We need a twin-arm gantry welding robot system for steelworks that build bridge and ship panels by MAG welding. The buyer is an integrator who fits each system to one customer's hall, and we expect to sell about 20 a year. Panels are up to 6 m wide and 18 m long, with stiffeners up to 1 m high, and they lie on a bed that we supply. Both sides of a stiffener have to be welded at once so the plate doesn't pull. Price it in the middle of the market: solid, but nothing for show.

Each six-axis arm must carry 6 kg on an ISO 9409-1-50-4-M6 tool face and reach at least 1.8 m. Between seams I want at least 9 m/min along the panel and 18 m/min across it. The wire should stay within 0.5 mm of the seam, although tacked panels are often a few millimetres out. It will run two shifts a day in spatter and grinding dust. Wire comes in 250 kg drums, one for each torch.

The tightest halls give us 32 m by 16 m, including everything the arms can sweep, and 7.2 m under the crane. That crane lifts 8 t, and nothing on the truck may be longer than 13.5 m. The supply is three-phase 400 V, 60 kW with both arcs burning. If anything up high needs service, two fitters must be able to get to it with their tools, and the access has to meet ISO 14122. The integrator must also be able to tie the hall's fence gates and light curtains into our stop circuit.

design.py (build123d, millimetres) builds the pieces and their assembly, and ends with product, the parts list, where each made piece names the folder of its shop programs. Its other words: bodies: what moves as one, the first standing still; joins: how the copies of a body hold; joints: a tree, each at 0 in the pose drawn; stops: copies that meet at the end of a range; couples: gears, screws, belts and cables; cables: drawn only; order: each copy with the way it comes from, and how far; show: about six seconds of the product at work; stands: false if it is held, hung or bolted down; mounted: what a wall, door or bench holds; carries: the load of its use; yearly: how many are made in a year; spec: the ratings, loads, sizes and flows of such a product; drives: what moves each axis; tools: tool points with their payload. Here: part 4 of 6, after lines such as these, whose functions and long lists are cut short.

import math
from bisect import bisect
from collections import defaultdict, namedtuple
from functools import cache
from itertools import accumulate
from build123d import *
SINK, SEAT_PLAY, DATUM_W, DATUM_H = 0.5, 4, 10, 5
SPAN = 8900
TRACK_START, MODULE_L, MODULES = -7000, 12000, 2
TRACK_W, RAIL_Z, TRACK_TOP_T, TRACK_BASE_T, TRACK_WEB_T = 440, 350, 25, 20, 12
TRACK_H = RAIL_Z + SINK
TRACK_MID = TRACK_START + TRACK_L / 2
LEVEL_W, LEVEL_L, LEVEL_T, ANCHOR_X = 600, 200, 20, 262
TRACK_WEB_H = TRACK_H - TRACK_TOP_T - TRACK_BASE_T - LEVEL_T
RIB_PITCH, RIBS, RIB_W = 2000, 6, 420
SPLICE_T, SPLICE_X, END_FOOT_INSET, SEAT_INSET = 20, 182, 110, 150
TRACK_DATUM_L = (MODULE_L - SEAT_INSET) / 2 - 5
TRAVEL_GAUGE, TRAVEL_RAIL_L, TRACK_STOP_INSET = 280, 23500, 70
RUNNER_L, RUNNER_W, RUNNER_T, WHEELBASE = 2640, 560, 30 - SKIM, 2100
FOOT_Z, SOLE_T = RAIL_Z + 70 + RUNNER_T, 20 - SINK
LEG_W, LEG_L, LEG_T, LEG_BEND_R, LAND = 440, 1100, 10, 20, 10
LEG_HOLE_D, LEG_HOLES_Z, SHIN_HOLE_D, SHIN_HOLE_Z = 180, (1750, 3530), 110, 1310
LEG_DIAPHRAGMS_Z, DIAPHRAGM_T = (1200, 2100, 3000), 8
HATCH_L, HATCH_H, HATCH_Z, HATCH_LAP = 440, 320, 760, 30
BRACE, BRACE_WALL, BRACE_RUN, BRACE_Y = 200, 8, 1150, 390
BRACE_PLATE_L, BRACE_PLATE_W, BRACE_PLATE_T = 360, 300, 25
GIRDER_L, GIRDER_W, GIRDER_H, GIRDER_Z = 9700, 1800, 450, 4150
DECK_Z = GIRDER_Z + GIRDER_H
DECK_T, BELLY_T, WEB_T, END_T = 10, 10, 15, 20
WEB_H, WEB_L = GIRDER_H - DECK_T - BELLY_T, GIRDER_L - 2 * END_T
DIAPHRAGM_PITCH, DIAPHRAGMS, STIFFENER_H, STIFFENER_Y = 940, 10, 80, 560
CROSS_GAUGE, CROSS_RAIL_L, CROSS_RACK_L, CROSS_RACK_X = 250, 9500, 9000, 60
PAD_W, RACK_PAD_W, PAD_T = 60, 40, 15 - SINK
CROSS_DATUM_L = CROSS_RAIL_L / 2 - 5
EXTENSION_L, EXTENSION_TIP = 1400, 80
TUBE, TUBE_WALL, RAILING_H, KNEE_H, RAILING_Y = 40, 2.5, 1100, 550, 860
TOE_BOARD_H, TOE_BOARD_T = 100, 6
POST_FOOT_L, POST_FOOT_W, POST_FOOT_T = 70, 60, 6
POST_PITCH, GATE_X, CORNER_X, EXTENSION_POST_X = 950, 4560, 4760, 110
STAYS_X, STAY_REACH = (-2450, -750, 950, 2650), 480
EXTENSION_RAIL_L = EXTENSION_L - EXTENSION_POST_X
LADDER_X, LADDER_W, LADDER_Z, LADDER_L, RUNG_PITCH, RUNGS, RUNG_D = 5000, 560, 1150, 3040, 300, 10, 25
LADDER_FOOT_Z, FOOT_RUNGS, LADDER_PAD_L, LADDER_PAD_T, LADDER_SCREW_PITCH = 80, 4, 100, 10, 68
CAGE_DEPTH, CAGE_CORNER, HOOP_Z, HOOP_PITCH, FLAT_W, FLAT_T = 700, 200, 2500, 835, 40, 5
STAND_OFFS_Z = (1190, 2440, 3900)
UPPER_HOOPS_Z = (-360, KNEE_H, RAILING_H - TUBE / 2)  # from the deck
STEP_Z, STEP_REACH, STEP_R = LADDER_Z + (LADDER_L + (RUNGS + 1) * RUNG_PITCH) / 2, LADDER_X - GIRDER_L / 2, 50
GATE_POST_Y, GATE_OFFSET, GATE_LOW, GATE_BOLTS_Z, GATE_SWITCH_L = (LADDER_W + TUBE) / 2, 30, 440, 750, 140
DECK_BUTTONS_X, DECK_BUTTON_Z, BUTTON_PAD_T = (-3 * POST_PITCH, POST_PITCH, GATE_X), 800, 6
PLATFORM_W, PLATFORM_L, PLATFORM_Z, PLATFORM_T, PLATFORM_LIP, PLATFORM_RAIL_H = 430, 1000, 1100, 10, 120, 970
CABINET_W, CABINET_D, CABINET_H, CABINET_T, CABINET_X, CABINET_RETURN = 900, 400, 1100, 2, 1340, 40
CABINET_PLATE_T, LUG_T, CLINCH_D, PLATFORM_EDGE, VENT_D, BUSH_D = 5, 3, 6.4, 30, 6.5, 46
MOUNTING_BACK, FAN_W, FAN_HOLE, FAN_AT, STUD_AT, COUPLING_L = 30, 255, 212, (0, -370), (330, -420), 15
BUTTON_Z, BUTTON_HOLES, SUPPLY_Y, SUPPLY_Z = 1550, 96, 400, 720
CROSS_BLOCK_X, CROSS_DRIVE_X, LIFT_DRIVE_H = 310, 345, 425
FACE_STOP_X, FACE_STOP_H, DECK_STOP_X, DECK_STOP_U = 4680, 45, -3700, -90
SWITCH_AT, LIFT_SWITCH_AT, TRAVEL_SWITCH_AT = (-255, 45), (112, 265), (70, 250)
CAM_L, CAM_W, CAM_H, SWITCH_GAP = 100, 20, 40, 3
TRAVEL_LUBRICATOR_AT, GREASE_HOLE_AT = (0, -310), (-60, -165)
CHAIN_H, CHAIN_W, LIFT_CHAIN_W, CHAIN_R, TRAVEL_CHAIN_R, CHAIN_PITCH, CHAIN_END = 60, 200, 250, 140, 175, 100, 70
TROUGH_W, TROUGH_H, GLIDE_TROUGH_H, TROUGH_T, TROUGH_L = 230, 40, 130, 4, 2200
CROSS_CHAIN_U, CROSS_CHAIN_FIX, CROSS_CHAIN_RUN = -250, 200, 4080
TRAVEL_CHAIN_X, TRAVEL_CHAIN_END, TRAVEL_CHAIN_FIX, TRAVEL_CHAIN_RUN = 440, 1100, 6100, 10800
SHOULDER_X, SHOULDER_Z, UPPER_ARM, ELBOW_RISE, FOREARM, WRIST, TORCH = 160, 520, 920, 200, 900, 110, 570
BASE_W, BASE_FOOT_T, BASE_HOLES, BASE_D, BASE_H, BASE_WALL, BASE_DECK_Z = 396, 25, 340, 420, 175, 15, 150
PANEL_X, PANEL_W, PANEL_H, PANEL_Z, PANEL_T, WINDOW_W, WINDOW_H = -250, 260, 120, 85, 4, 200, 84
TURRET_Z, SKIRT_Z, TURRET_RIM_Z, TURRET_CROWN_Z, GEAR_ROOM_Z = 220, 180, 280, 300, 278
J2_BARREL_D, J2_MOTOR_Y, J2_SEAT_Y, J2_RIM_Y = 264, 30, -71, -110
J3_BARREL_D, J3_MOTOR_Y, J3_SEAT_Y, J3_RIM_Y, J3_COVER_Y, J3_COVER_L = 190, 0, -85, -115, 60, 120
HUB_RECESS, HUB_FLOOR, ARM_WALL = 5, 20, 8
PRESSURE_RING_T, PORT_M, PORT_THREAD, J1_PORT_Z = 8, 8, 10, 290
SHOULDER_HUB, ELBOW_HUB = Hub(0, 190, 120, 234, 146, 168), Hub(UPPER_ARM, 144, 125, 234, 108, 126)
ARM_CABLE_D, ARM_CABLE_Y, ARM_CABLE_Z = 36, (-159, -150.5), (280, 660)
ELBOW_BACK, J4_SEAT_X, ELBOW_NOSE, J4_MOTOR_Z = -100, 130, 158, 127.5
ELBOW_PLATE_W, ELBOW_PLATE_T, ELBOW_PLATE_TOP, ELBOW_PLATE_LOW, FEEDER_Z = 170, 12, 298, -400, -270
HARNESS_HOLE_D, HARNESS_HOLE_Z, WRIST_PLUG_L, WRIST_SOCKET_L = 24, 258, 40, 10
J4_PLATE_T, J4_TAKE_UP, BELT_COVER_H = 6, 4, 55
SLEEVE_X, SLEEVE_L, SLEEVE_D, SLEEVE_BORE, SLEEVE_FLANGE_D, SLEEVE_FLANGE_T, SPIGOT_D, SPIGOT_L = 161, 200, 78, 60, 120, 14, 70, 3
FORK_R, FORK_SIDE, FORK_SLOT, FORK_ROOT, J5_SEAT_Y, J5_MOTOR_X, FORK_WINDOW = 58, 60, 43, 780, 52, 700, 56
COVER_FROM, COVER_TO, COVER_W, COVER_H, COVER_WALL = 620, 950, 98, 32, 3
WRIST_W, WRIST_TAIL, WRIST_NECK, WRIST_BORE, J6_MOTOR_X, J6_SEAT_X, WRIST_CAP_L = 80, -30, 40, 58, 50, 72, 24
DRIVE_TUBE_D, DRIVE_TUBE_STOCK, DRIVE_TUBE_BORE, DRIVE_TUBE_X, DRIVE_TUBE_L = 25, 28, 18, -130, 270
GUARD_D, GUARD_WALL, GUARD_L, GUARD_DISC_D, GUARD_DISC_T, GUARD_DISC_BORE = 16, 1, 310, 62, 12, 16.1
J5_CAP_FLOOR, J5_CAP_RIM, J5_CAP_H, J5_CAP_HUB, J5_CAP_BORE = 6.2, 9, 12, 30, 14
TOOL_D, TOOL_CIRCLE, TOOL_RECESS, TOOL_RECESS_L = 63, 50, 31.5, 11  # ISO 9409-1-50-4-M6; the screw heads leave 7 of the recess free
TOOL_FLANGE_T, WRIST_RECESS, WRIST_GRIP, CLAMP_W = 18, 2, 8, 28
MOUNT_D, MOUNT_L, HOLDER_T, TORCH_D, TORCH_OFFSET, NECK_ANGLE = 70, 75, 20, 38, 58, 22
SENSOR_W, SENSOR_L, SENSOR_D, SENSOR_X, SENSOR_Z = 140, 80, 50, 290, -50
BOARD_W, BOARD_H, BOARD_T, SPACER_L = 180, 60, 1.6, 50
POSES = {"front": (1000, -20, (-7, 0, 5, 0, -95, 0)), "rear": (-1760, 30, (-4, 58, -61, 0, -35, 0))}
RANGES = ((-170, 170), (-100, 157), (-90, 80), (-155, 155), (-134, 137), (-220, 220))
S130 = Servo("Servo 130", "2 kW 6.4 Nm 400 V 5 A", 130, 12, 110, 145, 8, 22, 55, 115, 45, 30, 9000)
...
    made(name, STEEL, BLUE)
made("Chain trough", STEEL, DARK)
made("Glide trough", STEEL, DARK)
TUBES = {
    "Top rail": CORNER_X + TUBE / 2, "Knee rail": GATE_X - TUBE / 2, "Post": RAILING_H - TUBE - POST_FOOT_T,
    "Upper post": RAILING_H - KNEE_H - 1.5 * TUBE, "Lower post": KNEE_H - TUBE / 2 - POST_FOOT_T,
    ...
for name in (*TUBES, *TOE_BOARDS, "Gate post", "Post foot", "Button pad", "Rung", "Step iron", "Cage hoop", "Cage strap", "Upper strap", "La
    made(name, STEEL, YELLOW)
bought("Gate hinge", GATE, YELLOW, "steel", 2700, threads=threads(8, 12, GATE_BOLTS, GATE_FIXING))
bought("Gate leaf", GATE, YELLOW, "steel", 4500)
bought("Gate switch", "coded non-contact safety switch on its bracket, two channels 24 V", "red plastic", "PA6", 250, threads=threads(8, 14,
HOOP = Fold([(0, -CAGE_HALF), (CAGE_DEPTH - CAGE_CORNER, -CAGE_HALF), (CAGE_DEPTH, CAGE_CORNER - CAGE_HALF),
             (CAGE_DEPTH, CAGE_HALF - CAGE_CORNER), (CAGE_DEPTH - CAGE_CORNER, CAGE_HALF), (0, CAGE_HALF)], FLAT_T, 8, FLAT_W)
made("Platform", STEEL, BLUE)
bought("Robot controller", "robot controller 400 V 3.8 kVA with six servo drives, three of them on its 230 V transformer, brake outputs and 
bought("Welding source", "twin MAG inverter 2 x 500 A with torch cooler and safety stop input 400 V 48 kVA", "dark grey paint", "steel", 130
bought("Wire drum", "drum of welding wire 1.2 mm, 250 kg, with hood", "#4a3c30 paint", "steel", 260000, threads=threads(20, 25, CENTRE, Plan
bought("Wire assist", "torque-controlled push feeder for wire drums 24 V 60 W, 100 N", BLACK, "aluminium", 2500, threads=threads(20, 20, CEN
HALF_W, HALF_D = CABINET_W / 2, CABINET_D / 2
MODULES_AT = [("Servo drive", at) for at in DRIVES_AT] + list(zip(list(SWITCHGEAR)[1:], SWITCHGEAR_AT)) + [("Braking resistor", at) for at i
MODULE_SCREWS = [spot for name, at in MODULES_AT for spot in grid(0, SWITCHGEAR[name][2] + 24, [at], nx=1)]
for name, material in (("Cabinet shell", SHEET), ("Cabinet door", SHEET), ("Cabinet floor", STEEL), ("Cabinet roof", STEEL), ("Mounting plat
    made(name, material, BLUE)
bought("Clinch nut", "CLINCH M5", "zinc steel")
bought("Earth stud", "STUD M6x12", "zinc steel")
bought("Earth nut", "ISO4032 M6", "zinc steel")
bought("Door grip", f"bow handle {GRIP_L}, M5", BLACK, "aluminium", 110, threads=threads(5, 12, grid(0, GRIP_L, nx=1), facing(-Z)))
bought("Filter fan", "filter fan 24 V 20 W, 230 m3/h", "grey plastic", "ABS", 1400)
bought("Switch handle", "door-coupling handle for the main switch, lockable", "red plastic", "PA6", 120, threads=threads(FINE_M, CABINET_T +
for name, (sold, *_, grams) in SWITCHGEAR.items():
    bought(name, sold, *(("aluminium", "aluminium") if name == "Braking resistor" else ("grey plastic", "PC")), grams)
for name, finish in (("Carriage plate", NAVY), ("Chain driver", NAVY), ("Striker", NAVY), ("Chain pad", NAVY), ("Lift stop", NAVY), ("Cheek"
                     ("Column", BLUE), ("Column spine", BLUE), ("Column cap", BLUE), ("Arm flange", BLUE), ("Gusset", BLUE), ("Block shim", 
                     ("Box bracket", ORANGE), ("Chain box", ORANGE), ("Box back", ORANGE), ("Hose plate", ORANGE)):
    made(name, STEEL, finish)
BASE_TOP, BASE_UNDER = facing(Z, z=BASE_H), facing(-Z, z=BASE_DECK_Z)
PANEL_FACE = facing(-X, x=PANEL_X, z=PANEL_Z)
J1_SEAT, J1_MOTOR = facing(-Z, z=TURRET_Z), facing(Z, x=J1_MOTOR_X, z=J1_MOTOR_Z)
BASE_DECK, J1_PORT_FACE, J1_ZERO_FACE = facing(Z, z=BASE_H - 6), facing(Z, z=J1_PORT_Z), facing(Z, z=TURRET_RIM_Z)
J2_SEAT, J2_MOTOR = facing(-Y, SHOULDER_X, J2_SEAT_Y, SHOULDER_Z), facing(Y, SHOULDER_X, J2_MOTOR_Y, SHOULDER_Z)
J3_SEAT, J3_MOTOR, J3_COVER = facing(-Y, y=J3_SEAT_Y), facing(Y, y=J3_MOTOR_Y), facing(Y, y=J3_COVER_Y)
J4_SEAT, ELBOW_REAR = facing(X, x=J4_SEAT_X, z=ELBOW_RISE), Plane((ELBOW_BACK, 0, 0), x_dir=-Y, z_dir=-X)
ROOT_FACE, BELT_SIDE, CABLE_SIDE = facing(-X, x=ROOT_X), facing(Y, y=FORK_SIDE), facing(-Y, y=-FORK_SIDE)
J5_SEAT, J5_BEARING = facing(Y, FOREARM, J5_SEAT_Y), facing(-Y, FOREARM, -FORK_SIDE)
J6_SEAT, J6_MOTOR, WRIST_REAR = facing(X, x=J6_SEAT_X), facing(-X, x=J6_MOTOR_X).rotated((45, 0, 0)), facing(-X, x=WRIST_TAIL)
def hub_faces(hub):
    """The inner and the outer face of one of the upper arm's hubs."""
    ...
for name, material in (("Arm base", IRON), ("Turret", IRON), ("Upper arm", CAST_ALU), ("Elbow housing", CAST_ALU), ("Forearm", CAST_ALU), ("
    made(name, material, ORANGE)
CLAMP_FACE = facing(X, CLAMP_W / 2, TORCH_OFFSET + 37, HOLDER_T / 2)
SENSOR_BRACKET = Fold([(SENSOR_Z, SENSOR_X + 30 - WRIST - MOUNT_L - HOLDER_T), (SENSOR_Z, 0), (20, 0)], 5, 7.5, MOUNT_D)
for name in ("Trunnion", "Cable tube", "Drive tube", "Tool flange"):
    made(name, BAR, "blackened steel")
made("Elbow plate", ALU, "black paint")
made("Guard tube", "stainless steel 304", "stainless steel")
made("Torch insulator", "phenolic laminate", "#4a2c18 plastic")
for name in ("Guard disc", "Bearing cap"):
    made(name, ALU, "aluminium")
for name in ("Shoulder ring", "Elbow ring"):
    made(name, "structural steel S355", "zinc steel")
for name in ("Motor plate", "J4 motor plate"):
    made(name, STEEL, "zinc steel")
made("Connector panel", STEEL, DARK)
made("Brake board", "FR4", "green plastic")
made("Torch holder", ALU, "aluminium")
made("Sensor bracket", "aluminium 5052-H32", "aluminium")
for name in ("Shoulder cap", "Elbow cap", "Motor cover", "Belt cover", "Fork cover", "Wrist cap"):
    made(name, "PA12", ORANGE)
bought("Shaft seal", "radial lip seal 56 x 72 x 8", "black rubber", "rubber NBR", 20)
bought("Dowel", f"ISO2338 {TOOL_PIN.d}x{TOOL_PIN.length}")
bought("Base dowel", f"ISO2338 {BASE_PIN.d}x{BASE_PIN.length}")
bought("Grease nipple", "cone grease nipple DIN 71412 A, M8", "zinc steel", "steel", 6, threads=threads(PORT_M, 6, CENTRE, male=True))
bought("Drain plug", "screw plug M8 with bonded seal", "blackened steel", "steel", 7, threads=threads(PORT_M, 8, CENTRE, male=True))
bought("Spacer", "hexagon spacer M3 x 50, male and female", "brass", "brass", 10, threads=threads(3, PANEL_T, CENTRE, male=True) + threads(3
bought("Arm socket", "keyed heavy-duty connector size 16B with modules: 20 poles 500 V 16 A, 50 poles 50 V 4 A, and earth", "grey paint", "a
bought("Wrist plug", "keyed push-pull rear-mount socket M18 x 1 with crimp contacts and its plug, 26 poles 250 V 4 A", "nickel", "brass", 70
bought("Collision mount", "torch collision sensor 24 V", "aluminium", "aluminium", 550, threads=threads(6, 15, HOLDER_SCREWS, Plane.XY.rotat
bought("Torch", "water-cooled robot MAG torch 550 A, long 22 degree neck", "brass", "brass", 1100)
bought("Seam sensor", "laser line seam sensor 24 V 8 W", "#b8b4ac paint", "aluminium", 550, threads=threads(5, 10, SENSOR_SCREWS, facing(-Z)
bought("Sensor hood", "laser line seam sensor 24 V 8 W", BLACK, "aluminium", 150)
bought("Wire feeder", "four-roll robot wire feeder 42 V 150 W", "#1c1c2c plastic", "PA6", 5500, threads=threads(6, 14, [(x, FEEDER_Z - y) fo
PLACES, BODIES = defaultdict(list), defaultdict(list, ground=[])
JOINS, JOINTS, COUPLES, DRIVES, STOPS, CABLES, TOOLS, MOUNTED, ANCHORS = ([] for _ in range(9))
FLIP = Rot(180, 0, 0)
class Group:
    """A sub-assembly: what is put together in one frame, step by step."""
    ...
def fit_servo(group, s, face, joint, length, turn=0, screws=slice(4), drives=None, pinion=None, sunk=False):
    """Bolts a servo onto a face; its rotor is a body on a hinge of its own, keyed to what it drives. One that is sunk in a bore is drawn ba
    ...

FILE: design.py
def fit_reducer(group, r, face, inner, inner_body, driven, driven_face, length, turn=0):
    """Bolts a reducer's case onto its seat, its output clocked to the link that it drives; gives its input and its output."""
    parts = [group.copy(f"{r.name} {part}", face) for part in ("case", "bearing", "seal", "input bearing", "input seal") if f"{r.name} {part}" in PIECES]
    parts += [group.copy(inner, face.location * Rot(0, 0, turn), inner_body), driven.copy(f"{r.name} output", driven_face)]
    group.step(parts, face.z_dir, 120)
    group.screws(r.m, length, face, ring(r.screws, r.circle), r.flange)
    return parts[-2:]


def fit_grommet(group, kind, face, wall):
    group.put(f"{kind} grommet", face, face.z_dir, 20, press=wall)


def fit_in_panel(group, piece, face, wall):
    """A fitting goes through a wall of that thickness, and its nut goes on from behind."""
    group.put(piece, face, face.z_dir, 45)
    group.put("Lock nut", face.offset(-wall - NUT_T), -face.z_dir, 40)


def fit_ports(group, face, spots):
    """Fresh grease goes in at the nipple until it comes out where the plug was."""
    for piece, at in zip(("Drain plug", "Grease nipple"), spots):
        group.put(piece, face.location * Pos(*at), face.z_dir, 80)


def latest(piece):
    return f"{piece}-{len(PLACES[piece])}"


def gear(follows, drive, ratio, between):
    COUPLES.append({"follows": follows, "drive": drive, "ratio": ratio, "between": list(between), "unit": True})


def drive(joint, motor, rated, peak, speed):
    DRIVES.append({"joint": joint, "by": [motor.stator, motor.rotor], "rated": rated, "peak": peak, "speed": speed, "brake": True})


def fit_belt(group, axis, pulleys, motor, shaft_body, motor_place, drive_place):
    way = Plane(motor_place).z_dir
    small = group.put(f"{axis} motor pulley", motor_place, way, 30, motor.joint)
    large = group.put(f"{axis} drive pulley", drive_place, way, 30, shaft_body)
    for pulley, place, body in zip(pulleys, (motor_place, drive_place), (motor.joint, shaft_body)):
        group.within(place, body).put("Set screw", set_screw_seat(pulley).offset(SET_SCREW_L), -X, 20)
    belt = group.copy(f"{axis} belt", Plane(motor_place.position, x_dir=drive_place.position - motor_place.position, z_dir=way))
    group.step([belt], in_place="wound")  # an endless belt that is slipped on with its pulleys
    COUPLES.append({"follows": motor.joint, "drive": shaft_body, "between": [small, large], "belt": belt})


Arm = namedtuple("Arm", "base turret upper elbow fore wrist tool motors")


def build_arm(side, frame, angles):
    """One six-axis arm, each link fitted out on the bench and then bolted to the one before."""
    axes = [Plane.XY, facing(Y, SHOULDER_X, 0, SHOULDER_Z), facing(Y, z=UPPER_ARM), facing(X, z=ELBOW_RISE), facing(Y, FOREARM), facing(X)]
    names = [f"{side} {link}" for link in ("turret", "upper arm", "elbow", "forearm", "wrist", "torch")]
    links = [Group(f"{side} arm", f"{side} column", frame)]
    joints = [f"{side} J{k}" for k in range(1, 7)]
    bearings = (TURRET_Z, J2_SEAT_Y, J3_SEAT_Y, J4_SEAT_X, J5_SEAT_Y, J6_SEAT_X)
    for name, joint, axis, angle, (low, high), along in zip(names, joints, axes, angles, RANGES, bearings):
        links[-1].hinge(joint, name, axis.offset(along), [low - angle, high - angle])
        links.append(Group(name, name, links[-1].frame * Pos(axis.origin) * Rot(*(axis.z_dir * angle))))
    base, turret, upper, elbow, fore, wrist, tool = links
    rotors = [f"{joint} rotor" for joint in joints]

    # J1 and J2: both drives ride on the turret
    casting = turret.put("Turret")
    fit_ports(turret, J1_PORT_FACE, J1_PORTS)
    fit_ports(turret, J2_MOTOR, J2_PORTS)
    duct = turret.put("Cable tube", Pos(0, 0, BASE_DECK_Z), -Z, 160, press=casting)
    fit_grommet(turret, "Hose", facing(Z, z=TURRET_CROWN_Z), duct)
    centre = f"{side} centre gear"
    wheel, output = fit_reducer(turret, R1, J1_SEAT, "Centre gear", centre, base, J1_SEAT, 40)
    turret.hinge(centre, centre, J1_SEAT)
    gear(centre, joints[0], 36.75, (wheel, output))
    m1 = fit_servo(turret, S130, J1_MOTOR, rotors[0], 25, 180, pinion="J1 pinion")
    gear(rotors[0], centre, -4, (latest("J1 pinion"), wheel))
    sun, output = fit_reducer(turret, R2, J2_SEAT, "J2 input gear", rotors[1], upper, facing(-Y, y=J2_SEAT_Y), 35, 90)
    gear(rotors[1], joints[1], -161, (sun, output))
    m2 = fit_servo(turret, S130L, J2_MOTOR, rotors[1], 25, 90, drives=sun)

    # J3 and J4 in the elbow
    elbow.put("Elbow housing")
    fit_ports(elbow, J3_MOTOR, J3_PORTS)
    sun, output = fit_reducer(elbow, R3, J3_SEAT, "J3 input gear", rotors[2], upper, facing(-Y, y=J3_SEAT_Y, z=UPPER_ARM), 30, 90)
    gear(rotors[2], joints[2], 141, (sun, output))
    m3 = fit_servo(elbow, S80, J3_MOTOR, rotors[2], 20, 90, drives=sun)
    elbow.put("Motor cover", J3_COVER, Y, 110)
    elbow.screws(4, 12, J3_COVER, J3_COVER_SCREWS, 4)
    shaft = f"{side} J4 shaft"
    generator, output = fit_reducer(elbow, R4, J4_SEAT, "J4 wave generator", shaft, fore, facing(X, J4_SEAT_X), 20)
    elbow.hinge(shaft, shaft, facing(-X, ELBOW_BACK, 0, ELBOW_RISE))
    gear(shaft, joints[3], 50, (generator, output))
    tube = elbow.put("Drive tube", facing(X, DRIVE_TUBE_X, 0, ELBOW_RISE), -X, 260, shaft, glue=generator)
    rear = Group(f"{side} elbow plate", elbow.body, elbow.frame * ELBOW_REAR.location)
    plate = rear.put("Elbow plate")
    rings = [rear.copy("Bearing 6805 outer ring", Pos(0, ELBOW_RISE)), rear.copy("Bearing 6805 inner ring", Pos(0, ELBOW_RISE), shaft)]
    rear.step(rings, -Z, 20)
    JOINS.extend([[rings[0], plate, "glue"], [rings[1], tube, "press"]])
    fit_grommet(rear, "Harness", facing(Z, 0, HARNESS_HOLE_Z, ELBOW_PLATE_T), plate)
    carrier = Group(f"{side} J4 motor", elbow.body, rear.frame * Pos(0, J4_MOTOR_Z, -J4_PLATE_T))
    carrier.put("J4 motor plate")
    m4 = fit_servo(carrier, S60, facing(-Z), rotors[3], 12, 90)
    rear.add(carrier, -Z, 40)
    rear.screws(5, 20, Pos(0, J4_MOTOR_Z), J4_PLATE_SCREWS, ELBOW_PLATE_T)
    elbow.add(rear, -X, 150)
    elbow.put("J4 key", facing(X, DRIVE_TUBE_X, 0, ELBOW_RISE).location * J4_KEYSEAT.location, Y, 80, shaft, press=tube)
    rear = elbow.within(ELBOW_REAR)
    rear.screws(6, 20, Plane.XY, ELBOW_PLATE_SCREWS, ELBOW_PLATE_T)
    lift = ELBOW_BACK - J4_PULLEY_X
    fit_belt(rear, "J4", J4_PULLEYS, m4, shaft, Pos(0, J4_MOTOR_Z, lift) * Rot(0, 0, 90), Pos(0, ELBOW_RISE, lift) * Rot(0, 0, 180))
    cover = Group(f"{side} belt cover", elbow.body, rear.frame * Pos(0, 0, ELBOW_PLATE_T))
    cover.put("Belt cover")
    fit_in_panel(cover, "Wrist plug", facing(-Z, 0, ELBOW_RISE, BELT_COVER_H - COVER_WALL), COVER_WALL)
    rear.add(cover, Z, 40)
    rear.screws(4, 12, Plane.XY, BELT_COVER_SCREWS, ELBOW_PLATE_T + 4)
    rear.put("Wire feeder", Pos(0, FEEDER_Z) * Rot(0, 180, 0), -Z, 30)
    rear.screws(6, 20, Plane.XY, FEEDER_SCREWS, ELBOW_PLATE_T)

    # J5 and J6 in the fork
    casting = fore.put("Forearm")
    hand = fore.beside(wrist)
    housing = hand.put("Wrist housing", way=X, travel=120)
    shaft, face = f"{side} J5 shaft", facing(-Y, FOREARM, J5_SEAT_Y + R5.flange)
    parts = [fore.copy(f"{R5.name} {part}", face) for part in ("case", "bearing", "seal")]
    output = hand.copy(f"{R5.name} output", facing(-Y, 0, J5_SEAT_Y + R5.flange))
    fore.step([*parts, output], Y, 40)
    spindle, lid = Group(f"{side} J5 spindle", shaft, fore.frame), facing(Y, FOREARM, FORK_SIDE)  # both bearings are pressed on at the bench
    generator = spindle.put("J5 wave generator", face)
    inner = [spindle.copy(f"Bearing 688 {part} ring", face.offset(R5.flange + 1), body) for part, body in (("outer", wrist.body), ("inner", shaft))]
    spindle.step(inner, -Y, 20)
    outer = [spindle.copy(f"Bearing 688 {part} ring", lid.offset(J5_CAP_FLOOR), body) for part, body in (("outer", fore.body), ("inner", shaft))]
    spindle.step(outer, Y, 40)
    fore.add(spindle, Y, 40)
    cap = fore.put("Bearing cap", lid, Y, 40)
    JOINS.extend([[inner[0], output, "glue"], [outer[0], cap, "glue"], [inner[1], generator, "press"], [outer[1], generator, "press"]])
    fore.screws(R5.m, 25, J5_SEAT, ring(R5.screws, R5.circle), R5.flange + J5_CAP_RIM)
    fore.put("J5 key", face.location * J5_KEYSEAT.location, X, 60, shaft, press=generator)
    fore.hinge(shaft, shaft, J5_SEAT)
    gear(shaft, joints[4], -50, (generator, output))
    hand.screws(R5.hub_m, 14, facing(-Y, y=WRIST_W / 2 - WRIST_GRIP), ring(R5.hub_screws, R5.hub_circle))
    pivot = Group(f"{side} trunnion", wrist.body, fore.frame)  # its bearing is pressed on at the bench; a mandrel in the wrist's bore then backs the housing
    trunnion = pivot.put("Trunnion", J5_BEARING, press=housing)
    rings = [pivot.copy(f"Bearing 6807 {part} ring", J5_BEARING.offset(-B6807.width), body) for part, body in (("outer", fore.body), ("inner", wrist.body))]
    pivot.step(rings, Y, 40)
    fore.add(pivot, -Y, 40)
    JOINS.extend([[rings[0], casting, "glue"], [rings[1], trunnion, "press"]])
    window = facing(Y, J5_MOTOR_X, FORK_SIDE)
    carrier = Group(f"{side} J5 motor", fore.body, fore.frame * window.location)
    carrier.put("Motor plate")
    m5 = fit_servo(carrier, S40, facing(-Z), rotors[4], 10, 90, slice(0, 4, 2))
    fore.add(carrier, Y, 110)
    fore.screws(4, 10, window, MOTOR_PLATE_SCREWS, 4)
    fit_belt(fore, "J5", J5_PULLEYS, m5, shaft, facing(Y, J5_MOTOR_X, J5_PULLEY_Y).location * Rot(0, 0, 90), facing(Y, FOREARM, J5_PULLEY_Y).location)
    clocked = Plane.XY.rotated((0, 0, -45))
    generator, output = fit_reducer(hand, R5, J6_SEAT, "J6 wave generator", rotors[5], tool, J6_SEAT.location * clocked.location, 16, 135)
    gear(rotors[5], joints[5], -50, (generator, output))
    m6 = fit_servo(hand, S40, J6_MOTOR, rotors[5], 16, 90, slice(1, 4, 2), drives=generator, sunk=True)
    hand.put("Wrist cap", WRIST_REAR, -X, 60)
    hand.screws(4, 12, WRIST_REAR, WRIST_CAP_SCREWS, 6, aside=lambda x, y: (0, 150), deep=WRIST_CAP_L - 6)
    for cheek in (BELT_SIDE, CABLE_SIDE):
        fore.put("Fork cover", cheek, cheek.z_dir, 40)
        fore.screws(4, 12, cheek, FORK_COVER_SCREWS, 6)

    # the links, from the base outward
    casting = base.put("Arm base")
    base.put("Shaft seal", BASE_TOP.offset(-HUB_RECESS), Z, 20, press=casting)
    base.add(turret, Z, 60)
    base.screws(R1.hub_m, 40, BASE_UNDER, ring(R1.hub_screws, R1.hub_circle))
    fit_grommet(base.beside(turret), "Hose", BASE_UNDER, duct)
    panel = Group(f"{side} panel", base.body, base.frame * PANEL_FACE.location)
    panel.put("Connector panel")
    panel.put("Arm socket", Pos(0, 0, PANEL_T), Z, 20)
    panel.screws(4, 10, Plane.XY, SOCKET_SCREWS, PANEL_T + 5)
    panel.put_all("Spacer", [FLIP * Pos(x, y) for x, y in BOARD_SCREWS], -Z, 10)
    panel.put("Brake board", FLIP * Pos(0, 0, SPACER_L), -Z, 20)
    panel.screws(3, 6, facing(-Z), BOARD_SCREWS, SPACER_L + BOARD_T)
    base.add(panel, -X, 100)
    base.screws(5, 12, PANEL_FACE, PANEL_SCREWS, PANEL_T)
    limb = base.beside(upper)
    casting = limb.put("Upper arm", way=-Y, travel=30)
    for y, z in zip(ARM_CABLE_Y, ARM_CABLE_Z):
        fit_grommet(limb, "Arm", facing(Y, 0, y, z), casting)
    limb.add(elbow, Y, 30)
    for hub, r, name in ((SHOULDER_HUB, R2, "Shoulder"), (ELBOW_HUB, R3, "Elbow")):
        outer, floor = hub_faces(hub)[1], facing(-Y, y=-hub.inner - HUB_RECESS - HUB_FLOOR, z=hub.z)
        limb.put(f"{name} ring", floor, -Y, 120)
        limb.screws(r.hub_m, 50, floor, ring(r.hub_screws, r.hub_circle), PRESSURE_RING_T)
        limb.put(f"{name} cap", outer, -Y, 20)
        limb.screws(4, 12, outer, ring(4, hub.circle), 4)
    limb = base.beside(fore)
    sleeve = Group(f"{side} sleeve", fore.body, fore.frame * facing(X, SLEEVE_X).location)
    barrel = sleeve.put("Forearm sleeve")
    disc = sleeve.put("Guard disc", Pos(0, 0, SPIGOT_L), -Z, 30, glue=barrel)
    sleeve.put("Guard tube", Pos(0, 0, SPIGOT_L + GUARD_DISC_T - GUARD_L), -Z, 30, glue=disc)
    limb.add(sleeve, X, GUARD_L)
    limb.screws(R4.hub_m, 20, facing(X, SLEEVE_X), ring(R4.hub_screws, R4.hub_circle), SLEEVE_FLANGE_T, aside=lambda x, y: (x, y))
    limb.add(fore, X, 20)
    limb.screws(R4.hub_m, 25, ROOT_FACE.rotated((30, 0, 0)), ring(R4.hub_screws, R4.hub_circle), SLEEVE_FLANGE_T, aside=lambda x, y: (x, y))

    # the welding head
    head = base.beside(tool).within(facing(X, WRIST))
    flange = head.put("Tool flange", clocked.offset(-TOOL_FLANGE_T), Z, 20)
    head.screws(R5.hub_m, 14, clocked.offset(-TOOL_RECESS_L), ring(R5.hub_screws, R5.hub_circle), deep=TOOL_RECESS_L)
    head.put("Dowel", Pos(TOOL_CIRCLE / 2, 0, -TOOL_PIN.length / 2), Z, 15, press=flange)
    head.put("Collision mount", clocked, Z, 20)
    head.put_all("Cap screw M6x20", [Pos(x, y, 10) for x, y in ring(4, TOOL_CIRCLE)], Z, MOUNT_L + 15)
    holder = head.put("Torch holder", Pos(0, 0, MOUNT_L), Z, 20)
    eye = Group(f"{side} sensor", tool.body, head.frame)
    eye.put("Sensor bracket", Plane((-MOUNT_D / 2, 0, MOUNT_L + HOLDER_T), x_dir=Y, z_dir=X))
    face = facing(-Y, 0, SENSOR_Z, SENSOR_X - WRIST)
    eye.step([eye.copy("Seam sensor", face), eye.copy("Sensor hood", face)], -Y, 20)
    eye.screws(5, 12, face.location * FLIP, SENSOR_SCREWS, SENSOR_BRACKET.t)
    head.add(eye, Z, 20)
    head.screws(6, 35, Plane.XY.offset(MOUNT_L), HOLDER_SCREWS, HOLDER_T + SENSOR_BRACKET.t)
    gun = Group(f"{side} gun", tool.body, head.frame * Pos(0, 0, MOUNT_L))
    torch = gun.put("Torch")
    gun.put("Torch insulator", Pos(0, TORCH_OFFSET), -Z, 50, glue=torch, clamp=holder)
    head.add(gun, Z, 50)
    head.screws(5, 25, Pos(0, 0, MOUNT_L) * CLAMP_FACE.location, CENTRE)
    TOOLS.append({"on": flange, "at": head.point(0, 0, 0), "payload_kg": 6})

    # rated: the motor's torque times the ratio, at 80% through a cycloidal and 70% through a strain wave reducer
    motors = (m1, m2, m3, m4, m5, m6)
    for joint, motor, rating in zip(joints, motors, ((750, 1900, 190), (1030, 2600, 190), (360, 1000, 190), (44, 130, 400), (17.5, 34, 400), (11, 30, 700))):
        drive(joint, motor, *rating)
    return Arm(*links, motors)


def fit_guide(group, axis, guide, length, place, blocks, body, screw, aside=None):
    """A rail with its blocks on it, screwed down."""
    rail = group.copy(f"{axis} rail", place)
    group.step([rail, *(group.copy(f"{axis} block", place * Pos(x), body) for x in blocks)], Plane(place).z_dir, 80)
    group.screws(guide.m, screw, place, rail_screws(guide, length), guide.seat, aside=aside, deep=guide.rail_h)


def fit_rack(group, axis, box, length, place, screw):
    rack = group.put(f"{axis} rack", place, Plane(place).z_dir, 80)
    group.screws(box.servo.m, screw, place, rack_screws(length), box.face - box.servo.m - 1)
    return rack


def jack_seats(box, place):
    """Where the jack screws bear on a gearbox's flange."""
    return [place * facing(X, box.flange[0] / 2, y, -JACK_Z).location for y in spaced(2, box.jacks)]


def fit_jack_lugs(group, box, place, plate):
    x = box.flange[0] / 2 + JACK_GAP + JACK_LUG_T / 2
    group.within(place * FLIP).put_all("Jack lug", [Pos(x, y) for y in spaced(2, box.jacks)], Z, 40, weld=plate)


def fit_drive(group, axis, name, box, place, joint, rack, sense):
    """The gearbox goes in with its pinion on, is jacked into mesh and screwed down; the shaft points along the place's z, and the rack lies toward -x."""
    on, shaft, rotor = Plane(place), f"{name} pinion", f"{name} rotor"
    unit = Group(f"{name} gearbox", group.body, group.frame * place)
    case, carrier, sun = unit.copy(f"{axis} gearbox case"), unit.copy(f"{axis} gearbox carrier", body=shaft), unit.copy(f"{axis} gearbox sun", Rot(0, 0, box.turn), rotor)
    unit.step([case, carrier, sun])
    pinion = unit.put(f"{axis} pinion", travel=box.reach, body=shaft, clamp=carrier)
    unit.within(Location(), shaft).screws(COLLAR_M, COLLAR_SCREW_L, collar_seat(*pinion_collar(box)), CENTRE, deep=box.shaft / 2)
    group.add(unit, -on.z_dir, box.reach + 10, [(X - Z) * 120, Y * RAILING_H] if box is G160 else ())
    for jack in jack_seats(box, place):
        group.put("Jack nut", jack * Pos(0, 0, JACK_GAP + JACK_LUG_T), on.x_dir, 20)
        group.screws(JACK_M, JACK_L, jack, CENTRE, JACK_L, "Hex bolt")
    group.screws(box.m, 2 * box.flange[2], place * FLIP, grid(*box.bolts), box.flange[2])
    group.hinge(shaft, shaft, place)
    motor = fit_servo(group, box.servo, place * Pos(0, 0, -box.length) * FLIP, rotor, 40 if box is G190 else 25, box.turn)
    group.within(place * Rot(0, 0, box.turn), rotor).screws(COLLAR_M, COLLAR_SCREW_L, collar_seat(*input_collar(box)), CENTRE, deep=box.servo.size / 2)
    JOINS.append([sun, motor.rotor, "clamp"])
    fit_grommet(group.within(place), "Blind", key_hole(box), case)
    gear(shaft, joint, round(sense * 360 / (math.pi * box.pinion), 5), (pinion, rack))
    gear(rotor, shaft, box.ratio, (sun, carrier))
    return motor


def fit_stop(group, name, stop, place, base, ways=(1,)):
    """A welded post; gives the place and the way of a buffer on each side that a slide comes from."""
    on = Plane(place)
    group.put(name, place, on.z_dir, 20, weld=base)
    return [(place * facing(X * way, way * stop.w / 2, 0, stop.at).location, on.x_dir * way) for way in ways]


def fit_switch(group, sensing, nut, travel):
    """A limit switch is screwed in to its gap and locked."""
    group.put("Limit switch", sensing, nut.z_dir, travel)
    group.put("Lock nut", nut, nut.z_dir, travel)


def fit_lubricator(group, face, at, travel):
    group.put("Lubricator", face.location * Pos(*at), Z, travel)
    group.screws(6, 16, face, grid(LUG_PITCH, 0, [at], ny=1), 6)


def lay_chain(group, name, anchor, body):
    """Lays a chain from the seat of its fixed end; gives the way that a cable takes through it in a lane."""
    chain = CHAINS[name]
    place = anchor.location * Pos(-chain.fixed, chain.radius + CHAIN_H / 2, -chain.width / 2)
    group.step([group.copy(f"{name} chain fixed run", place), group.copy(f"{name} chain moving run", place, body)], in_place="threaded")  # laid link by link
    fixed, moving = group.within(place), group.within(place, body)

    def way(lane, rise=0):
        z, r = chain.width / 2 + lane, chain.radius + rise
        bow = [moving.at(-r * math.sin(a), -r * math.cos(a), z, Vector(-math.cos(a), math.sin(a))) for a in (k * math.pi / 4 for k in range(5))]
        return [fixed.at(chain.fixed + CHAIN_END, -r, z, -X), *bow, moving.at(chain.moving + CHAIN_END / 2, r, z, X)]

    return way


def slide(group, name, moves, at, way, limits, low, high):
    JOINTS.append({"name": name, "type": "slide", "on": group.body, "moves": moves, "at": group.point(*at), "axis": group.way(way), "range": list(limits)})
    STOPS.extend({"joint": name, "at": end, "between": list(pair)} for end, pair in zip(limits, (low, high)))


def datum_place(guide):
    """Where the datum strip lies, from the middle of a rail's seat."""
    return Plane((0, -guide.rail_w / 2, SINK), x_dir=-Y, z_dir=-X).location


def build_track(site, x):
    """Two welded modules, with rails, rack and end stops; gives the rack and the two buffers."""
    buffers, flanges = [], []
    for k, (y, top_name) in enumerate(zip(spaced(MODULES, MODULE_L), ("Near track top", "Far track top"))):
        beam, end = Group(f"track {x:+.0f} {k}", "ground", Pos(x, TRACK_MID + y)), 2 * k - 1
        base = beam.put("Track base", Pos(0, 0, LEVEL_T))
        stations, middle = spaced(RIBS, RIB_PITCH), LEVEL_T + TRACK_BASE_T + TRACK_WEB_H / 2
        MOUNTED.extend(beam.put_all("Levelling plate", [Pos(0, s) for s in TRACK_FEET], -Z, 30, weld=base))
        beam.put_all("Track rib", [facing(-Y, 0, s + TRACK_WEB_T / 2, middle) for s in stations], Z, 30, weld=base)
        webs = beam.put_all("Track web", [facing(X, s - TRACK_WEB_T / 2, 0, middle) for s in spaced(2, TRAVEL_GAUGE)], Z, 300, weld=base)
        top = beam.put(top_name, Pos(0, 0, TRACK_H - TRACK_TOP_T), Z, 30, weld=webs)
        beam.put_all("Track datum", [Pos(-TRAVEL_GAUGE / 2, s - end * SEAT_INSET / 2, RAIL_Z) * Rot(0, 0, -90) * datum_place(HG45) for s in spaced(2, TRACK_DATUM_L + 1)], Z, 20, weld=top)
        flanges += [beam.put("Track flange", facing(Y * way, 0, way * (MODULE_L / 2 - SPLICE_T), middle), Y * way, 50, weld=[base, top, *webs]) for way in (-1, 1)]
        beam.put("Switch cam", Pos(TRAVEL_SWITCH_AT[0], TRAVEL[k] + TRAVEL_SWITCH_AT[1] - TRACK_MID - y, TRACK_H) * Rot(0, 0, 90), Z, 20, weld=top)
        (place, way), = fit_stop(beam, "Track stop", TRACK_STOP, Pos(0, end * (MODULE_L / 2 - TRACK_STOP_INSET), TRACK_H) * Rot(0, 0, 90), top, (-end,))
        buffers.append(beam.put("Track buffer", place, way, 40))
        site.add(beam, Z, 400)
        ANCHORS.extend(site.put_all("Anchor bolt", [beam.frame * Pos(a, b, LEVEL_T) for a in spaced(2, 2 * ANCHOR_X) for b in TRACK_FEET], Z, 400))
    joint = site.within(facing(-Y, x, TRACK_MID, middle))
    for a, b in SPLICE_PINS:
        joint.step([joint.copy("Splice dowel", Pos(a, b, -SPLICE_T))], path=joint.path(Z * 60, X * 2 * a))
        JOINS.append([latest("Splice dowel"), flanges[1], "press"])
    joint.screws(16, 60, Plane.XY, SPLICE_BOLTS, SPLICE_T, "Hex bolt", aside=lambda a, b: (2 * a, 0))
    joint.put_all("Splice nut", [Pos(*at, -SPLICE_T) * FLIP for at in SPLICE_BOLTS], -Z, 40)
    along = Pos(x, TRACK_MID, RAIL_Z) * Rot(0, 0, 90)
    rack = fit_rack(site, "Travel", G190, TRAVEL_RAIL_L, along * Pos(0, rack_line(G190)), 50)
    for y in spaced(2, TRAVEL_GAUGE):
        fit_guide(site, "Travel", HG45, TRAVEL_RAIL_L, along * Pos(0, y), [b - TRACK_MID for b in spaced(2, WHEELBASE)], "portal", 40)
    return rack, buffers

def build_leg(site, hand, rack):
    """Running plate, travel drive and welded leg; in the leg's frame +x is outward."""
    side = "right" if hand > 0 else "left"
    runner = Group(f"{side} runner", "portal", Pos(hand * SPAN / 2, 0, FOOT_Z))
    plate = runner.put("Running plate", Pos(0, 0, -RUNNER_T))
    if hand > 0:
        runner.put("Chain tab", Pos(TRAVEL_CHAIN_X, TRAVEL_CHAIN_END, -RUNNER_T - 6), -Z, 20, weld=plate)
    fit_jack_lugs(runner, G190, FLIP, plate)
    fit_switch(runner, Pos(*TRAVEL_SWITCH_AT, TRACK_H + CAM_H + SWITCH_GAP - FOOT_Z), facing(Z, *TRAVEL_SWITCH_AT), 80)
    fit_lubricator(runner, Plane.XY, TRAVEL_LUBRICATOR_AT, 500)
    site.add(runner, Z, 150)
    portal = site.within(runner.frame, "portal")
    portal.screws(HG45.block_m, 45, Plane.XY, grid(HG45.holes, HG45.holes, TRAVEL_BLOCKS))
    motor = fit_drive(portal, "Travel", f"{side} travel", G190, FLIP, "travel", rack, -1)

    leg = Group(f"{side} leg", "portal", Pos(hand * SPAN / 2) * Rot(0, 0, 90 - 90 * hand))
    turns = (Location(), Rot(0, 0, 180))
    inner = leg.put("Leg inner plate", facing(X, -LEG_W / 2))
    leg.put_all("Leg diaphragm", [Pos(0, 0, z) for z in LEG_DIAPHRAGMS_Z], X, 30, weld=inner)
    names = ("Leg shelf plate" if hand > 0 else "Leg face plate", "Leg back plate")
    faces = [leg.put(name, turn * facing(-Y, y=LEG_T - LEG_FACE).location, X, LEG_W, weld=inner) for name, turn in zip(names, turns[::hand])]
    faces += leg.put_all("Instep plate", [turn * facing(X, -LEG_INSIDE / 2).location for turn in turns], X, LEG_W, weld=inner)
    outer = leg.put("Leg outer plate", facing(X, LEG_INSIDE / 2), X, 30, weld=faces)
    leg.put("Sole plate", Pos(0, 0, LEG_LOW) * FLIP, -Z, 30, weld=[inner, outer])
    leg.put("Leg cap", Pos(0, 0, LEG_TOP), Z, 30, weld=[inner, outer, *faces[:2]])
    leg.put_all("Brace pad", [Plane((-LEG_W / 2, y, GIRDER_Z - BRACE_RUN), x_dir=Z, z_dir=-X) for y in spaced(2, 2 * BRACE_Y)], -X, 200, weld=inner)
    outside = leg.within(Pos(LEG_W / 2))
    build_platform(outside, outer) if hand > 0 else build_ladder(outside, outer)
    site.add(leg, Z, 600)
    portal.screws(20, 45, Plane.XY, SOLE_BOLTS, SOLE_T, "Hex bolt")
    portal = site.within(leg.frame, "portal")
    hatch, back = facing(X, LEG_W / 2, 0, HATCH_Z), facing(Y * hand, 0, hand * LEG_FACE, BUTTON_Z)
    portal.put("Hatch cover", hatch, X, 1200)
    portal.screws(8, 12, hatch, HATCH_SCREWS, 3)
    if hand < 0:
        build_ladder_foot(portal)
    fit_grommet(portal, "Shin", facing(Y * hand, 0, hand * LEG_FACE, SHIN_HOLE_Z), faces[1])
    if hand > 0:
        fit_grommet(portal, "Shin", facing(X, LEG_W / 2, SUPPLY_Y, SUPPLY_Z), outer)
        fit_grommet(portal, "Leg", facing(X, LEG_W / 2, 0, LEG_HOLES_Z[0]), outer)
    portal.put("Stop button", back, back.z_dir, 900)
    portal.screws(5, 12, back, grid(0, BUTTON_HOLES, nx=1), 4)
    return plate, motor


def build_ladder(leg, wall):
    out = LADDER_X - (SPAN + LEG_W) / 2
    stiles = []
    for y in spaced(2, LADDER_W):
        feet = [fit_post(leg.within(facing(X, z=z)), "Ladder bracket", y, wall) for z in STAND_OFFS_Z]
        stiles.append(leg.put("Ladder stile", Pos(out, y, LADDER_Z), X, 50, weld=feet))
        leg.put("Ladder pad", Pos(out, y, LADDER_Z - LADDER_PAD_T), -Z, 30, weld=stiles[-1])
    leg.put_all("Rung", [facing(Y, out, (TUBE - LADDER_W) / 2, LADDER_Z + LADDER_L / 2 + z) for z in spaced(RUNGS, RUNG_PITCH)], X, 60, weld=stiles)
    cage = leg.within(Pos(out - TUBE / 2, 0, HOOP_Z - FLAT_W / 2))
    hoops = cage.put_all("Cage hoop", [Pos(0, 0, k * HOOP_PITCH) for k in range(3)], X, 60, weld=stiles)
    fit_straps(cage, "Cage strap", hoops)


def fit_straps(cage, piece, hoops):
    """Upright straps inside a cage's hoops."""
    a, b, c, d, e, f = fold_side(HOOP, 1.5 * FLAT_T)
    straps = [(a + (b - a) * 0.35, 0), ((b + c) / 2, 45), ((c + d) / 2, 90), ((d + e) / 2, 135), (f + (e - f) * 0.35, 0)]
    cage.put_all(piece, [Pos(at) * Rot(0, 0, angle) for at, angle in straps], Z, 1800, weld=hoops)


def build_ladder_foot(portal):
    """The ladder's lowest rungs, on a piece that comes off for the hatch behind it."""
    x, first = LADDER_X - SPAN / 2, LADDER_Z + (LADDER_L - (RUNGS - 1) * RUNG_PITCH) / 2 - LADDER_FOOT_Z
    foot = Group("ladder foot", "portal", portal.frame * Pos(x, 0, LADDER_FOOT_Z))
    near = foot.put("Foot stile", Pos(0, -LADDER_W / 2))
    rungs = foot.put_all("Rung", [facing(Y, 0, (TUBE - LADDER_W) / 2, first - k * RUNG_PITCH) for k in range(1, FOOT_RUNGS + 1)], Y, 60, weld=near)
    far = foot.put("Foot stile", Pos(0, LADDER_W / 2), Y, 60, weld=rungs)
    for stile, y in zip((near, far), spaced(2, LADDER_W)):
        foot.put("Ladder plate", Pos(0, y, TUBES["Foot stile"]), Z, 30, weld=stile)
    portal.add(foot, X, 300)
    portal.screws(10, 16, facing(-Z, x, 0, LADDER_Z - LADDER_PAD_T), grid(LADDER_SCREW_PITCH, LADDER_W), POST_FOOT_T)


def build_platform(leg, wall):
    deck, y, x = leg.within(Pos(0, 0, PLATFORM_Z)), PLATFORM_L / 2 - PLATFORM_EDGE - TUBE / 2, PLATFORM_W - TUBE / 2
    tray = deck.put("Platform", Plane((0, 0, 0), x_dir=-Y, z_dir=X), X, 200, weld=wall)
    posts = deck.put_all("Platform post", [Pos(x, -y), Pos(x, y)], X, 100, weld=tray)
    heights = (PLATFORM_RAIL_H / 2, PLATFORM_RAIL_H - TUBE / 2)
    deck.put_all("Platform side rail", [facing(Y, x, TUBE / 2 - y, z) for z in heights], X, 100, weld=posts)
    for post, way in zip(posts, (-1, 1)):
        for z in heights:
            foot = deck.put("Post foot", facing(X, 0, way * y, z), Y * way, 200, weld=wall)
            deck.put("Platform end rail", facing(X, POST_FOOT_T, way * y, z), Y * way, 700, weld=[foot, post])


def build_girder():
    girder, middle = Group("girder", "portal"), GIRDER_Z + GIRDER_H / 2
    belly = girder.put("Belly plate", Pos(0, 0, GIRDER_Z))
    stiffeners = [[facing(-Y, 0, y + DIAPHRAGM_T / 2, middle + z) for y in spaced(2, 2 * STIFFENER_Y)] for z in spaced(2, WEB_H - STIFFENER_H)]
    girder.put_all("Stiffener", stiffeners[0], Z, 30, weld=belly)
    walls = girder.put_all("Girder diaphragm", [facing(X, x - DIAPHRAGM_T / 2, 0, middle) for x in spaced(DIAPHRAGMS, DIAPHRAGM_PITCH)], Z, 100, weld=belly)
    girder.put_all("Stiffener", stiffeners[1], Z, 100, weld=walls)
    webs = [girder.within(face).put("Girder web", Pos(0, 0, -WEB_T), Z, 50, weld=[belly, *walls]) for face in FACES.values()]
    ends = [girder.put("Girder end", facing(X * way, way * WEB_L / 2, 0, middle), X * way, 50, weld=[belly, *webs]) for way in (-1, 1)]
    deck = girder.put("Deck plate", Pos(0, 0, DECK_Z - DECK_T), Z, 30, weld=webs + ends)
    girder.put_all("Leg seat", [Pos(x, 0, GIRDER_Z) * FLIP for x in spaced(2, SPAN)], -Z, 50, weld=belly)
    girder.put_all("Brace pad", [facing(-Z, x, y, GIRDER_Z) for x, y in grid(SPAN - LEG_W - 2 * BRACE_RUN, 2 * BRACE_Y)], -Z, 50, weld=belly)
    stops, posts, fittings = {}, {}, {}
    for (side, frame), web in zip(FACES.items(), webs):
        face, top = girder.within(frame), girder.within(DECKS[side])
        face.put_all("Cross rail pad", [Pos(0, h) for h in spaced(2, CROSS_GAUGE)], Z, 30, weld=web)
        face.put_all("Cross datum", [Pos(x, CROSS_GAUGE / 2, PAD_T) * datum_place(HG35) for x in spaced(2, CROSS_DATUM_L + 1)], Z, 20, weld=latest("Cross rail pad"))
        face.put("Cross rack pad", Pos(CROSS_RACK_X, -rack_line(G120)), Z, 30, weld=web)
        face.put_all("Switch cam", [Pos(x + SWITCH_AT[0], SWITCH_AT[1]) for x in CROSS], Z, 60, weld=web)
        stops[side] = [(face, *fit_stop(face, "Cross stop", CROSS_STOP, Pos(way * FACE_STOP_X, FACE_STOP_H), web, (-way,))[0]) for way in (-1, 1)]
        stops[side].append((top, *fit_stop(top, "Cross stop", CROSS_STOP, Pos(DECK_STOP_X, -GIRDER_W / 2 - DECK_STOP_U), deck)[0]))
        for k in range(2):
            top.put("Chain trough", Plane((CROSS_CHAIN_FIX + CHAIN_END - k * TROUGH_L, CHAIN_Y, 0), x_dir=-Y, z_dir=-X), Z, 150, weld=deck)
        posts[side] = build_railing(top.within(Pos(0, -RAILING_Y)), deck)
    girder.put("Step iron", Pos(-GIRDER_L / 2, 0, STEP_Z) * Rot(0, 0, 180), -X, 50, weld=ends[0])
    for x, pad in zip(DECK_BUTTONS_X, BUTTON_PADS):
        girder.put("Button pad", pad, -Y, 100, weld=posts["rear"][-x])
    build_gate(girder.within(GATEWAY), deck, (posts["front"][-CORNER_X], posts["rear"][CORNER_X]), ends[0])
    for pad in BUTTON_PADS:
        girder.put("Stop button", pad.location * Pos(0, 0, BUTTON_PAD_T) * Rot(0, 0, 90), -Y, 100)
        girder.screws(5, 12, pad, PAD_SCREWS, BUTTON_PAD_T + 4)
    for side, frame in FACES.items():
        face, x = girder.within(frame), POSES[side][0]
        for h in spaced(2, CROSS_GAUGE):
            fit_guide(face, "Cross", HG35, CROSS_RAIL_L, Pos(0, h, PAD_T), [x - CROSS_BLOCK_X, x + CROSS_BLOCK_X], f"{side} carriage", 30)
        rack = fit_rack(face, "Cross", G120, CROSS_RACK_L, Pos(CROSS_RACK_X, -rack_line(G120), PAD_T), 30)
        fittings[side] = rack, [group.put("Slide buffer", place, way, 25) for group, place, way in stops[side]]
    for x in spaced(2, SPAN):
        fit_grommet(girder, "Deck", facing(-Z, x, 0, GIRDER_Z), belly)
    for x, y in DECK_HOLES:
        if x != CABINET_X:
            fit_grommet(girder, "Deck", facing(Z, x, y, DECK_Z), deck)
    return girder, fittings


def fit_post(edge, name, x, deck):
    foot = edge.put("Post foot", Pos(x), Z, 100, weld=deck)
    return edge.put(name, Pos(x, 0, POST_FOOT_T), Z, 100, weld=foot)


def build_railing(edge, deck):
    """One long side; gives its posts by their places."""
    ends = [-CORNER_X, -GATE_X, GATE_X, CORNER_X]
    posts = [fit_post(edge, "Post", x, deck) for x in ends]
    prop = fit_post(edge, "Lower post", -4 * POST_PITCH, deck)
    knees = [edge.put("Knee rail", facing(-X, z=KNEE_H), -Y, 200, weld=[posts[1], prop])]
    knees.append(edge.put("Knee rail", facing(X, z=KNEE_H), -Y, 200, weld=[posts[2], knees[0]]))
    for x in STAYS_X:  # they reach over the cross chain to posts behind it
        post = fit_post(edge.within(Pos(0, STAY_REACH)), "Lower post", x, deck)
        edge.put("Railing stay", facing(Y, x, TUBE / 2, KNEE_H), Z, 100, weld=[post, knees[x > 0]])
    uppers = [edge.put("Upper post", Pos(x, 0, KNEE_H + TUBE / 2), -Y, 200, weld=knees[x > 0]) for x in spaced(9, POST_PITCH)]
    left = edge.put("Top rail", facing(-X, z=RAILING_H - TUBE / 2), Z, 60, weld=posts[:2] + uppers[:5])
    edge.put("Top rail", facing(X, z=RAILING_H - TUBE / 2), Z, 60, weld=[left, *posts[2:], *uppers[5:]])
    return dict(zip(ends + spaced(9, POST_PITCH), posts + uppers))


def build_upper_cage(end, wall, posts, rails):
    """It carries the ladder's cage on from the girder to the railing's height; in its frame +x is outward."""
    side, low, hoops = end.within(Rot(0, 0, 180)), UPPER_HOOPS_Z[0], []
    cage = side.within(Pos(LADDER_X - TUBE / 2 - CORNER_X, 0, low - FLAT_W / 2))
    seats = (("Cage bracket", GIRDER_L / 2 - CORNER_X, (wall, wall)), ("Cage arm", TUBE / 2, posts[::-1]), ("Cage arm", TUBE / 2, rails[::-1]))
    for z, (piece, x, others) in zip(UPPER_HOOPS_Z, seats):
        arms = [side.put(piece, facing(X, x, y, z), X, 100, weld=other) for y, other in zip(spaced(2, LADDER_W), others)]
        hoops.append(cage.put("Cage hoop", Pos(0, 0, z - low), X, 60, weld=arms))
    fit_straps(cage, "Upper strap", hoops)


def build_gate(end, deck, corners, wall):
    """Rails close the deck's end on both sides of the ladder; the gate's posts are the handholds."""
    posts, rails = [], []
    for way, corner, top_rail in zip((-1, 1), corners, ("Top rail-1", latest("Top rail"))):
        posts.append(fit_post(end.within(Pos(0, way * GATE_POST_Y)), "Gate post", 0, deck))
        end.put("Gate knee rail", facing(Y * way, 0, way * (GATE_POST_Y + TUBE / 2), KNEE_H), -X, 150, weld=[posts[-1], corner])
        rails.append(end.put("Gate top rail", facing(Y * way, 0, way * (GATE_POST_Y - TUBE / 2), RAILING_H - TUBE / 2), Z, 60, weld=[posts[-1], top_rail]))
    build_upper_cage(end, wall, posts, rails)
    pivot = end.within(Pos(TUBE / 2 + GATE_OFFSET, -GATE_POST_Y))
    hinge, leaf = pivot.copy("Gate hinge"), pivot.copy("Gate leaf", body="gate")
    pivot.step([hinge, leaf], X, 100)
    pivot.hinge("gate", "gate", facing(-Z, z=GATE_LOW + 5), [0, 90])
    JOINTS[-1]["holds_by"] = "hand"
    STOPS.extend({"joint": "gate", "at": at, "between": [leaf, other]} for at, other in ((0, posts[1]), (90, hinge)))
    end.put("Gate switch", facing(X, TUBE / 2, GATE_POST_Y, GATE_BOLTS_Z), X, 100)
    for y in spaced(2, 2 * GATE_POST_Y):
        end.screws(8, 12, facing(-X, TUBE / 2, y, GATE_BOLTS_Z), GATE_BOLTS, TUBE_WALL, deep=TUBE)


def build_extension():
    wing = Group("extension", "portal", Pos(GIRDER_L / 2, 0, DECK_Z))
    root = wing.put("Extension root", facing(X, z=-GIRDER_H / 2))
    cheeks = wing.put_all("Extension cheek", [facing(-Y, 0, y + DECK_T / 2, -DECK_T) for y in spaced(4, (GIRDER_W - 3 * DECK_T) / 3)], X, 30, weld=root)
    deck = wing.put("Extension deck", Pos(0, 0, -DECK_T), Z, 30, weld=[root, *cheeks])
    wing.put_all("Drum ring", [Pos(*at) for at in DRUMS_AT], Z, 30, weld=deck)
    rise = (TOE_BOARD_H - DECK_T) / 2
    for way in (-1, 1):
        wing.put("Side toe board", facing(Y * way, EXTENSION_L / 2, way * GIRDER_W / 2, rise), Y * way, 100, weld=deck)
    wing.put("End toe board", facing(X, EXTENSION_L, 0, rise), X, 100, weld=deck)
    far, corners, tops = EXTENSION_POST_X + EXTENSION_RAIL_L - TUBE, [], []
    for way in (-1, 1):
        edge = wing.within(Pos(0, way * RAILING_Y))
        posts = [fit_post(edge, "Post", x, deck) for x in (EXTENSION_POST_X, far)]
        edge.put("Extension knee rail", facing(X, EXTENSION_POST_X + TUBE / 2, 0, KNEE_H), Y * way, 100, weld=posts)
        tops.append(edge.put("Extension top rail", facing(X, EXTENSION_POST_X - TUBE / 2, 0, RAILING_H - TUBE / 2), Z, 60, weld=posts))
        corners.append(posts[1])
    for z, others in ((KNEE_H, corners), (RAILING_H - TUBE / 2, tops)):
        wing.put("End rail", facing(Y, far, TUBE / 2 - RAILING_Y, z), X, 100, weld=others)
    return wing


def build_brace(portal, hand, y):
    brace = Group(f"brace {hand} {y}", "portal", Rot(0, 0, 90 - 90 * hand) * Pos((SPAN - LEG_W) / 2, y, GIRDER_Z))
    t = BRACE_PLATE_T
    tube = brace.put("Knee brace", Plane((-2 * t, 0, -BRACE_RUN), x_dir=(-1, 0, -1), z_dir=(-1, 0, 1)))
    seats = (Plane((-t, 0, -BRACE_RUN), x_dir=Z, z_dir=-X), facing(-Z, -BRACE_RUN, 0, -t))
    for on in seats:
        brace.put("Brace plate", on, -on.z_dir, 30, weld=tube)
    view = portal.within(brace.frame)
    view.add(brace, -X - Z, 600)
    for on in seats:
        view.screws(16, 45, on, BRACE_BOLTS, t, "Hex bolt", aside=lambda a, b: (0, b), deep=500)


def build_cabinet(portal):
    box, t = Group("cabinet", "portal", CABINET_AT), CABINET_PLATE_T
    floor = box.put("Cabinet floor", Pos(0, 0, -t))
    shell = box.put("Cabinet shell", way=Z, travel=30, weld=floor)
    box.put_all("Clinch nut", [facing(-Y, x, HALF_D - CABINET_T, CABINET_H / 2 + z) for x, z in DOOR_SCREWS], -Y, 20, press=shell)
    box.put("Mounting plate", MOUNTING, Z, CABINET_H, weld=shell)
    box.put("Cabinet roof", Pos(0, 0, CABINET_H), Z, 30, weld=shell)
    portal.add(box, Z, 1300)
    view = portal.within(CABINET_AT)
    view.step([view.copy("Deck grommet")], path=view.path(Z * 20, Y * 400))
    JOINS.append([latest("Deck grommet"), floor, "press"])
    view.screws(10, 16, Plane.XY, CABINET_BOLTS, aside=lambda x, y: (0, HALF_D + 50 - y))
    for name, at in MODULES_AT:
        view.put(name, MOUNTING.location * Pos(*at, t), Y, 450)
    view.put_all("Cap screw M5x10", [MOUNTING.location * Pos(x, y, t + LUG_T) for x, y in MODULE_SCREWS], Y, 450)
    leaf = Group("cabinet door", "portal", CABINET_AT * DOOR.location)
    sheet = leaf.put("Cabinet door")
    leaf.put_all("Clinch nut", [Pos(*FAN_AT) * Pos(*at) * FLIP for at in FAN_SCREWS], -Z, 20, press=sheet)
    leaf.put("Earth stud", facing(-Z, *STUD_AT, CABINET_T), Z, 20, press=sheet)
    leaf.put("Earth nut", facing(-Z, *STUD_AT), -Z, 20)
    fit_in_panel(leaf, "Switch handle", facing(Z, *SWITCHGEAR_AT[0], CABINET_T), CABINET_T)
    leaf.put("Filter fan", Pos(*FAN_AT, CABINET_T), Z, 90)
    leaf.screws(5, 12, Pos(*FAN_AT, CABINET_T), FAN_SCREWS, 6)
    leaf.put_all("Door grip", [Pos(*at, CABINET_T) for at in GRIPS_AT], Z, 50)
    leaf.screws(5, 10, facing(-Z), GRIP_SCREWS)
    view.add(leaf, Y, 100)
    view.screws(5, 10, DOOR, DOOR_SCREWS, CABINET_T)


Station = namedtuple("Station", "carriage column cross lift arm cross_chain lift_chain")
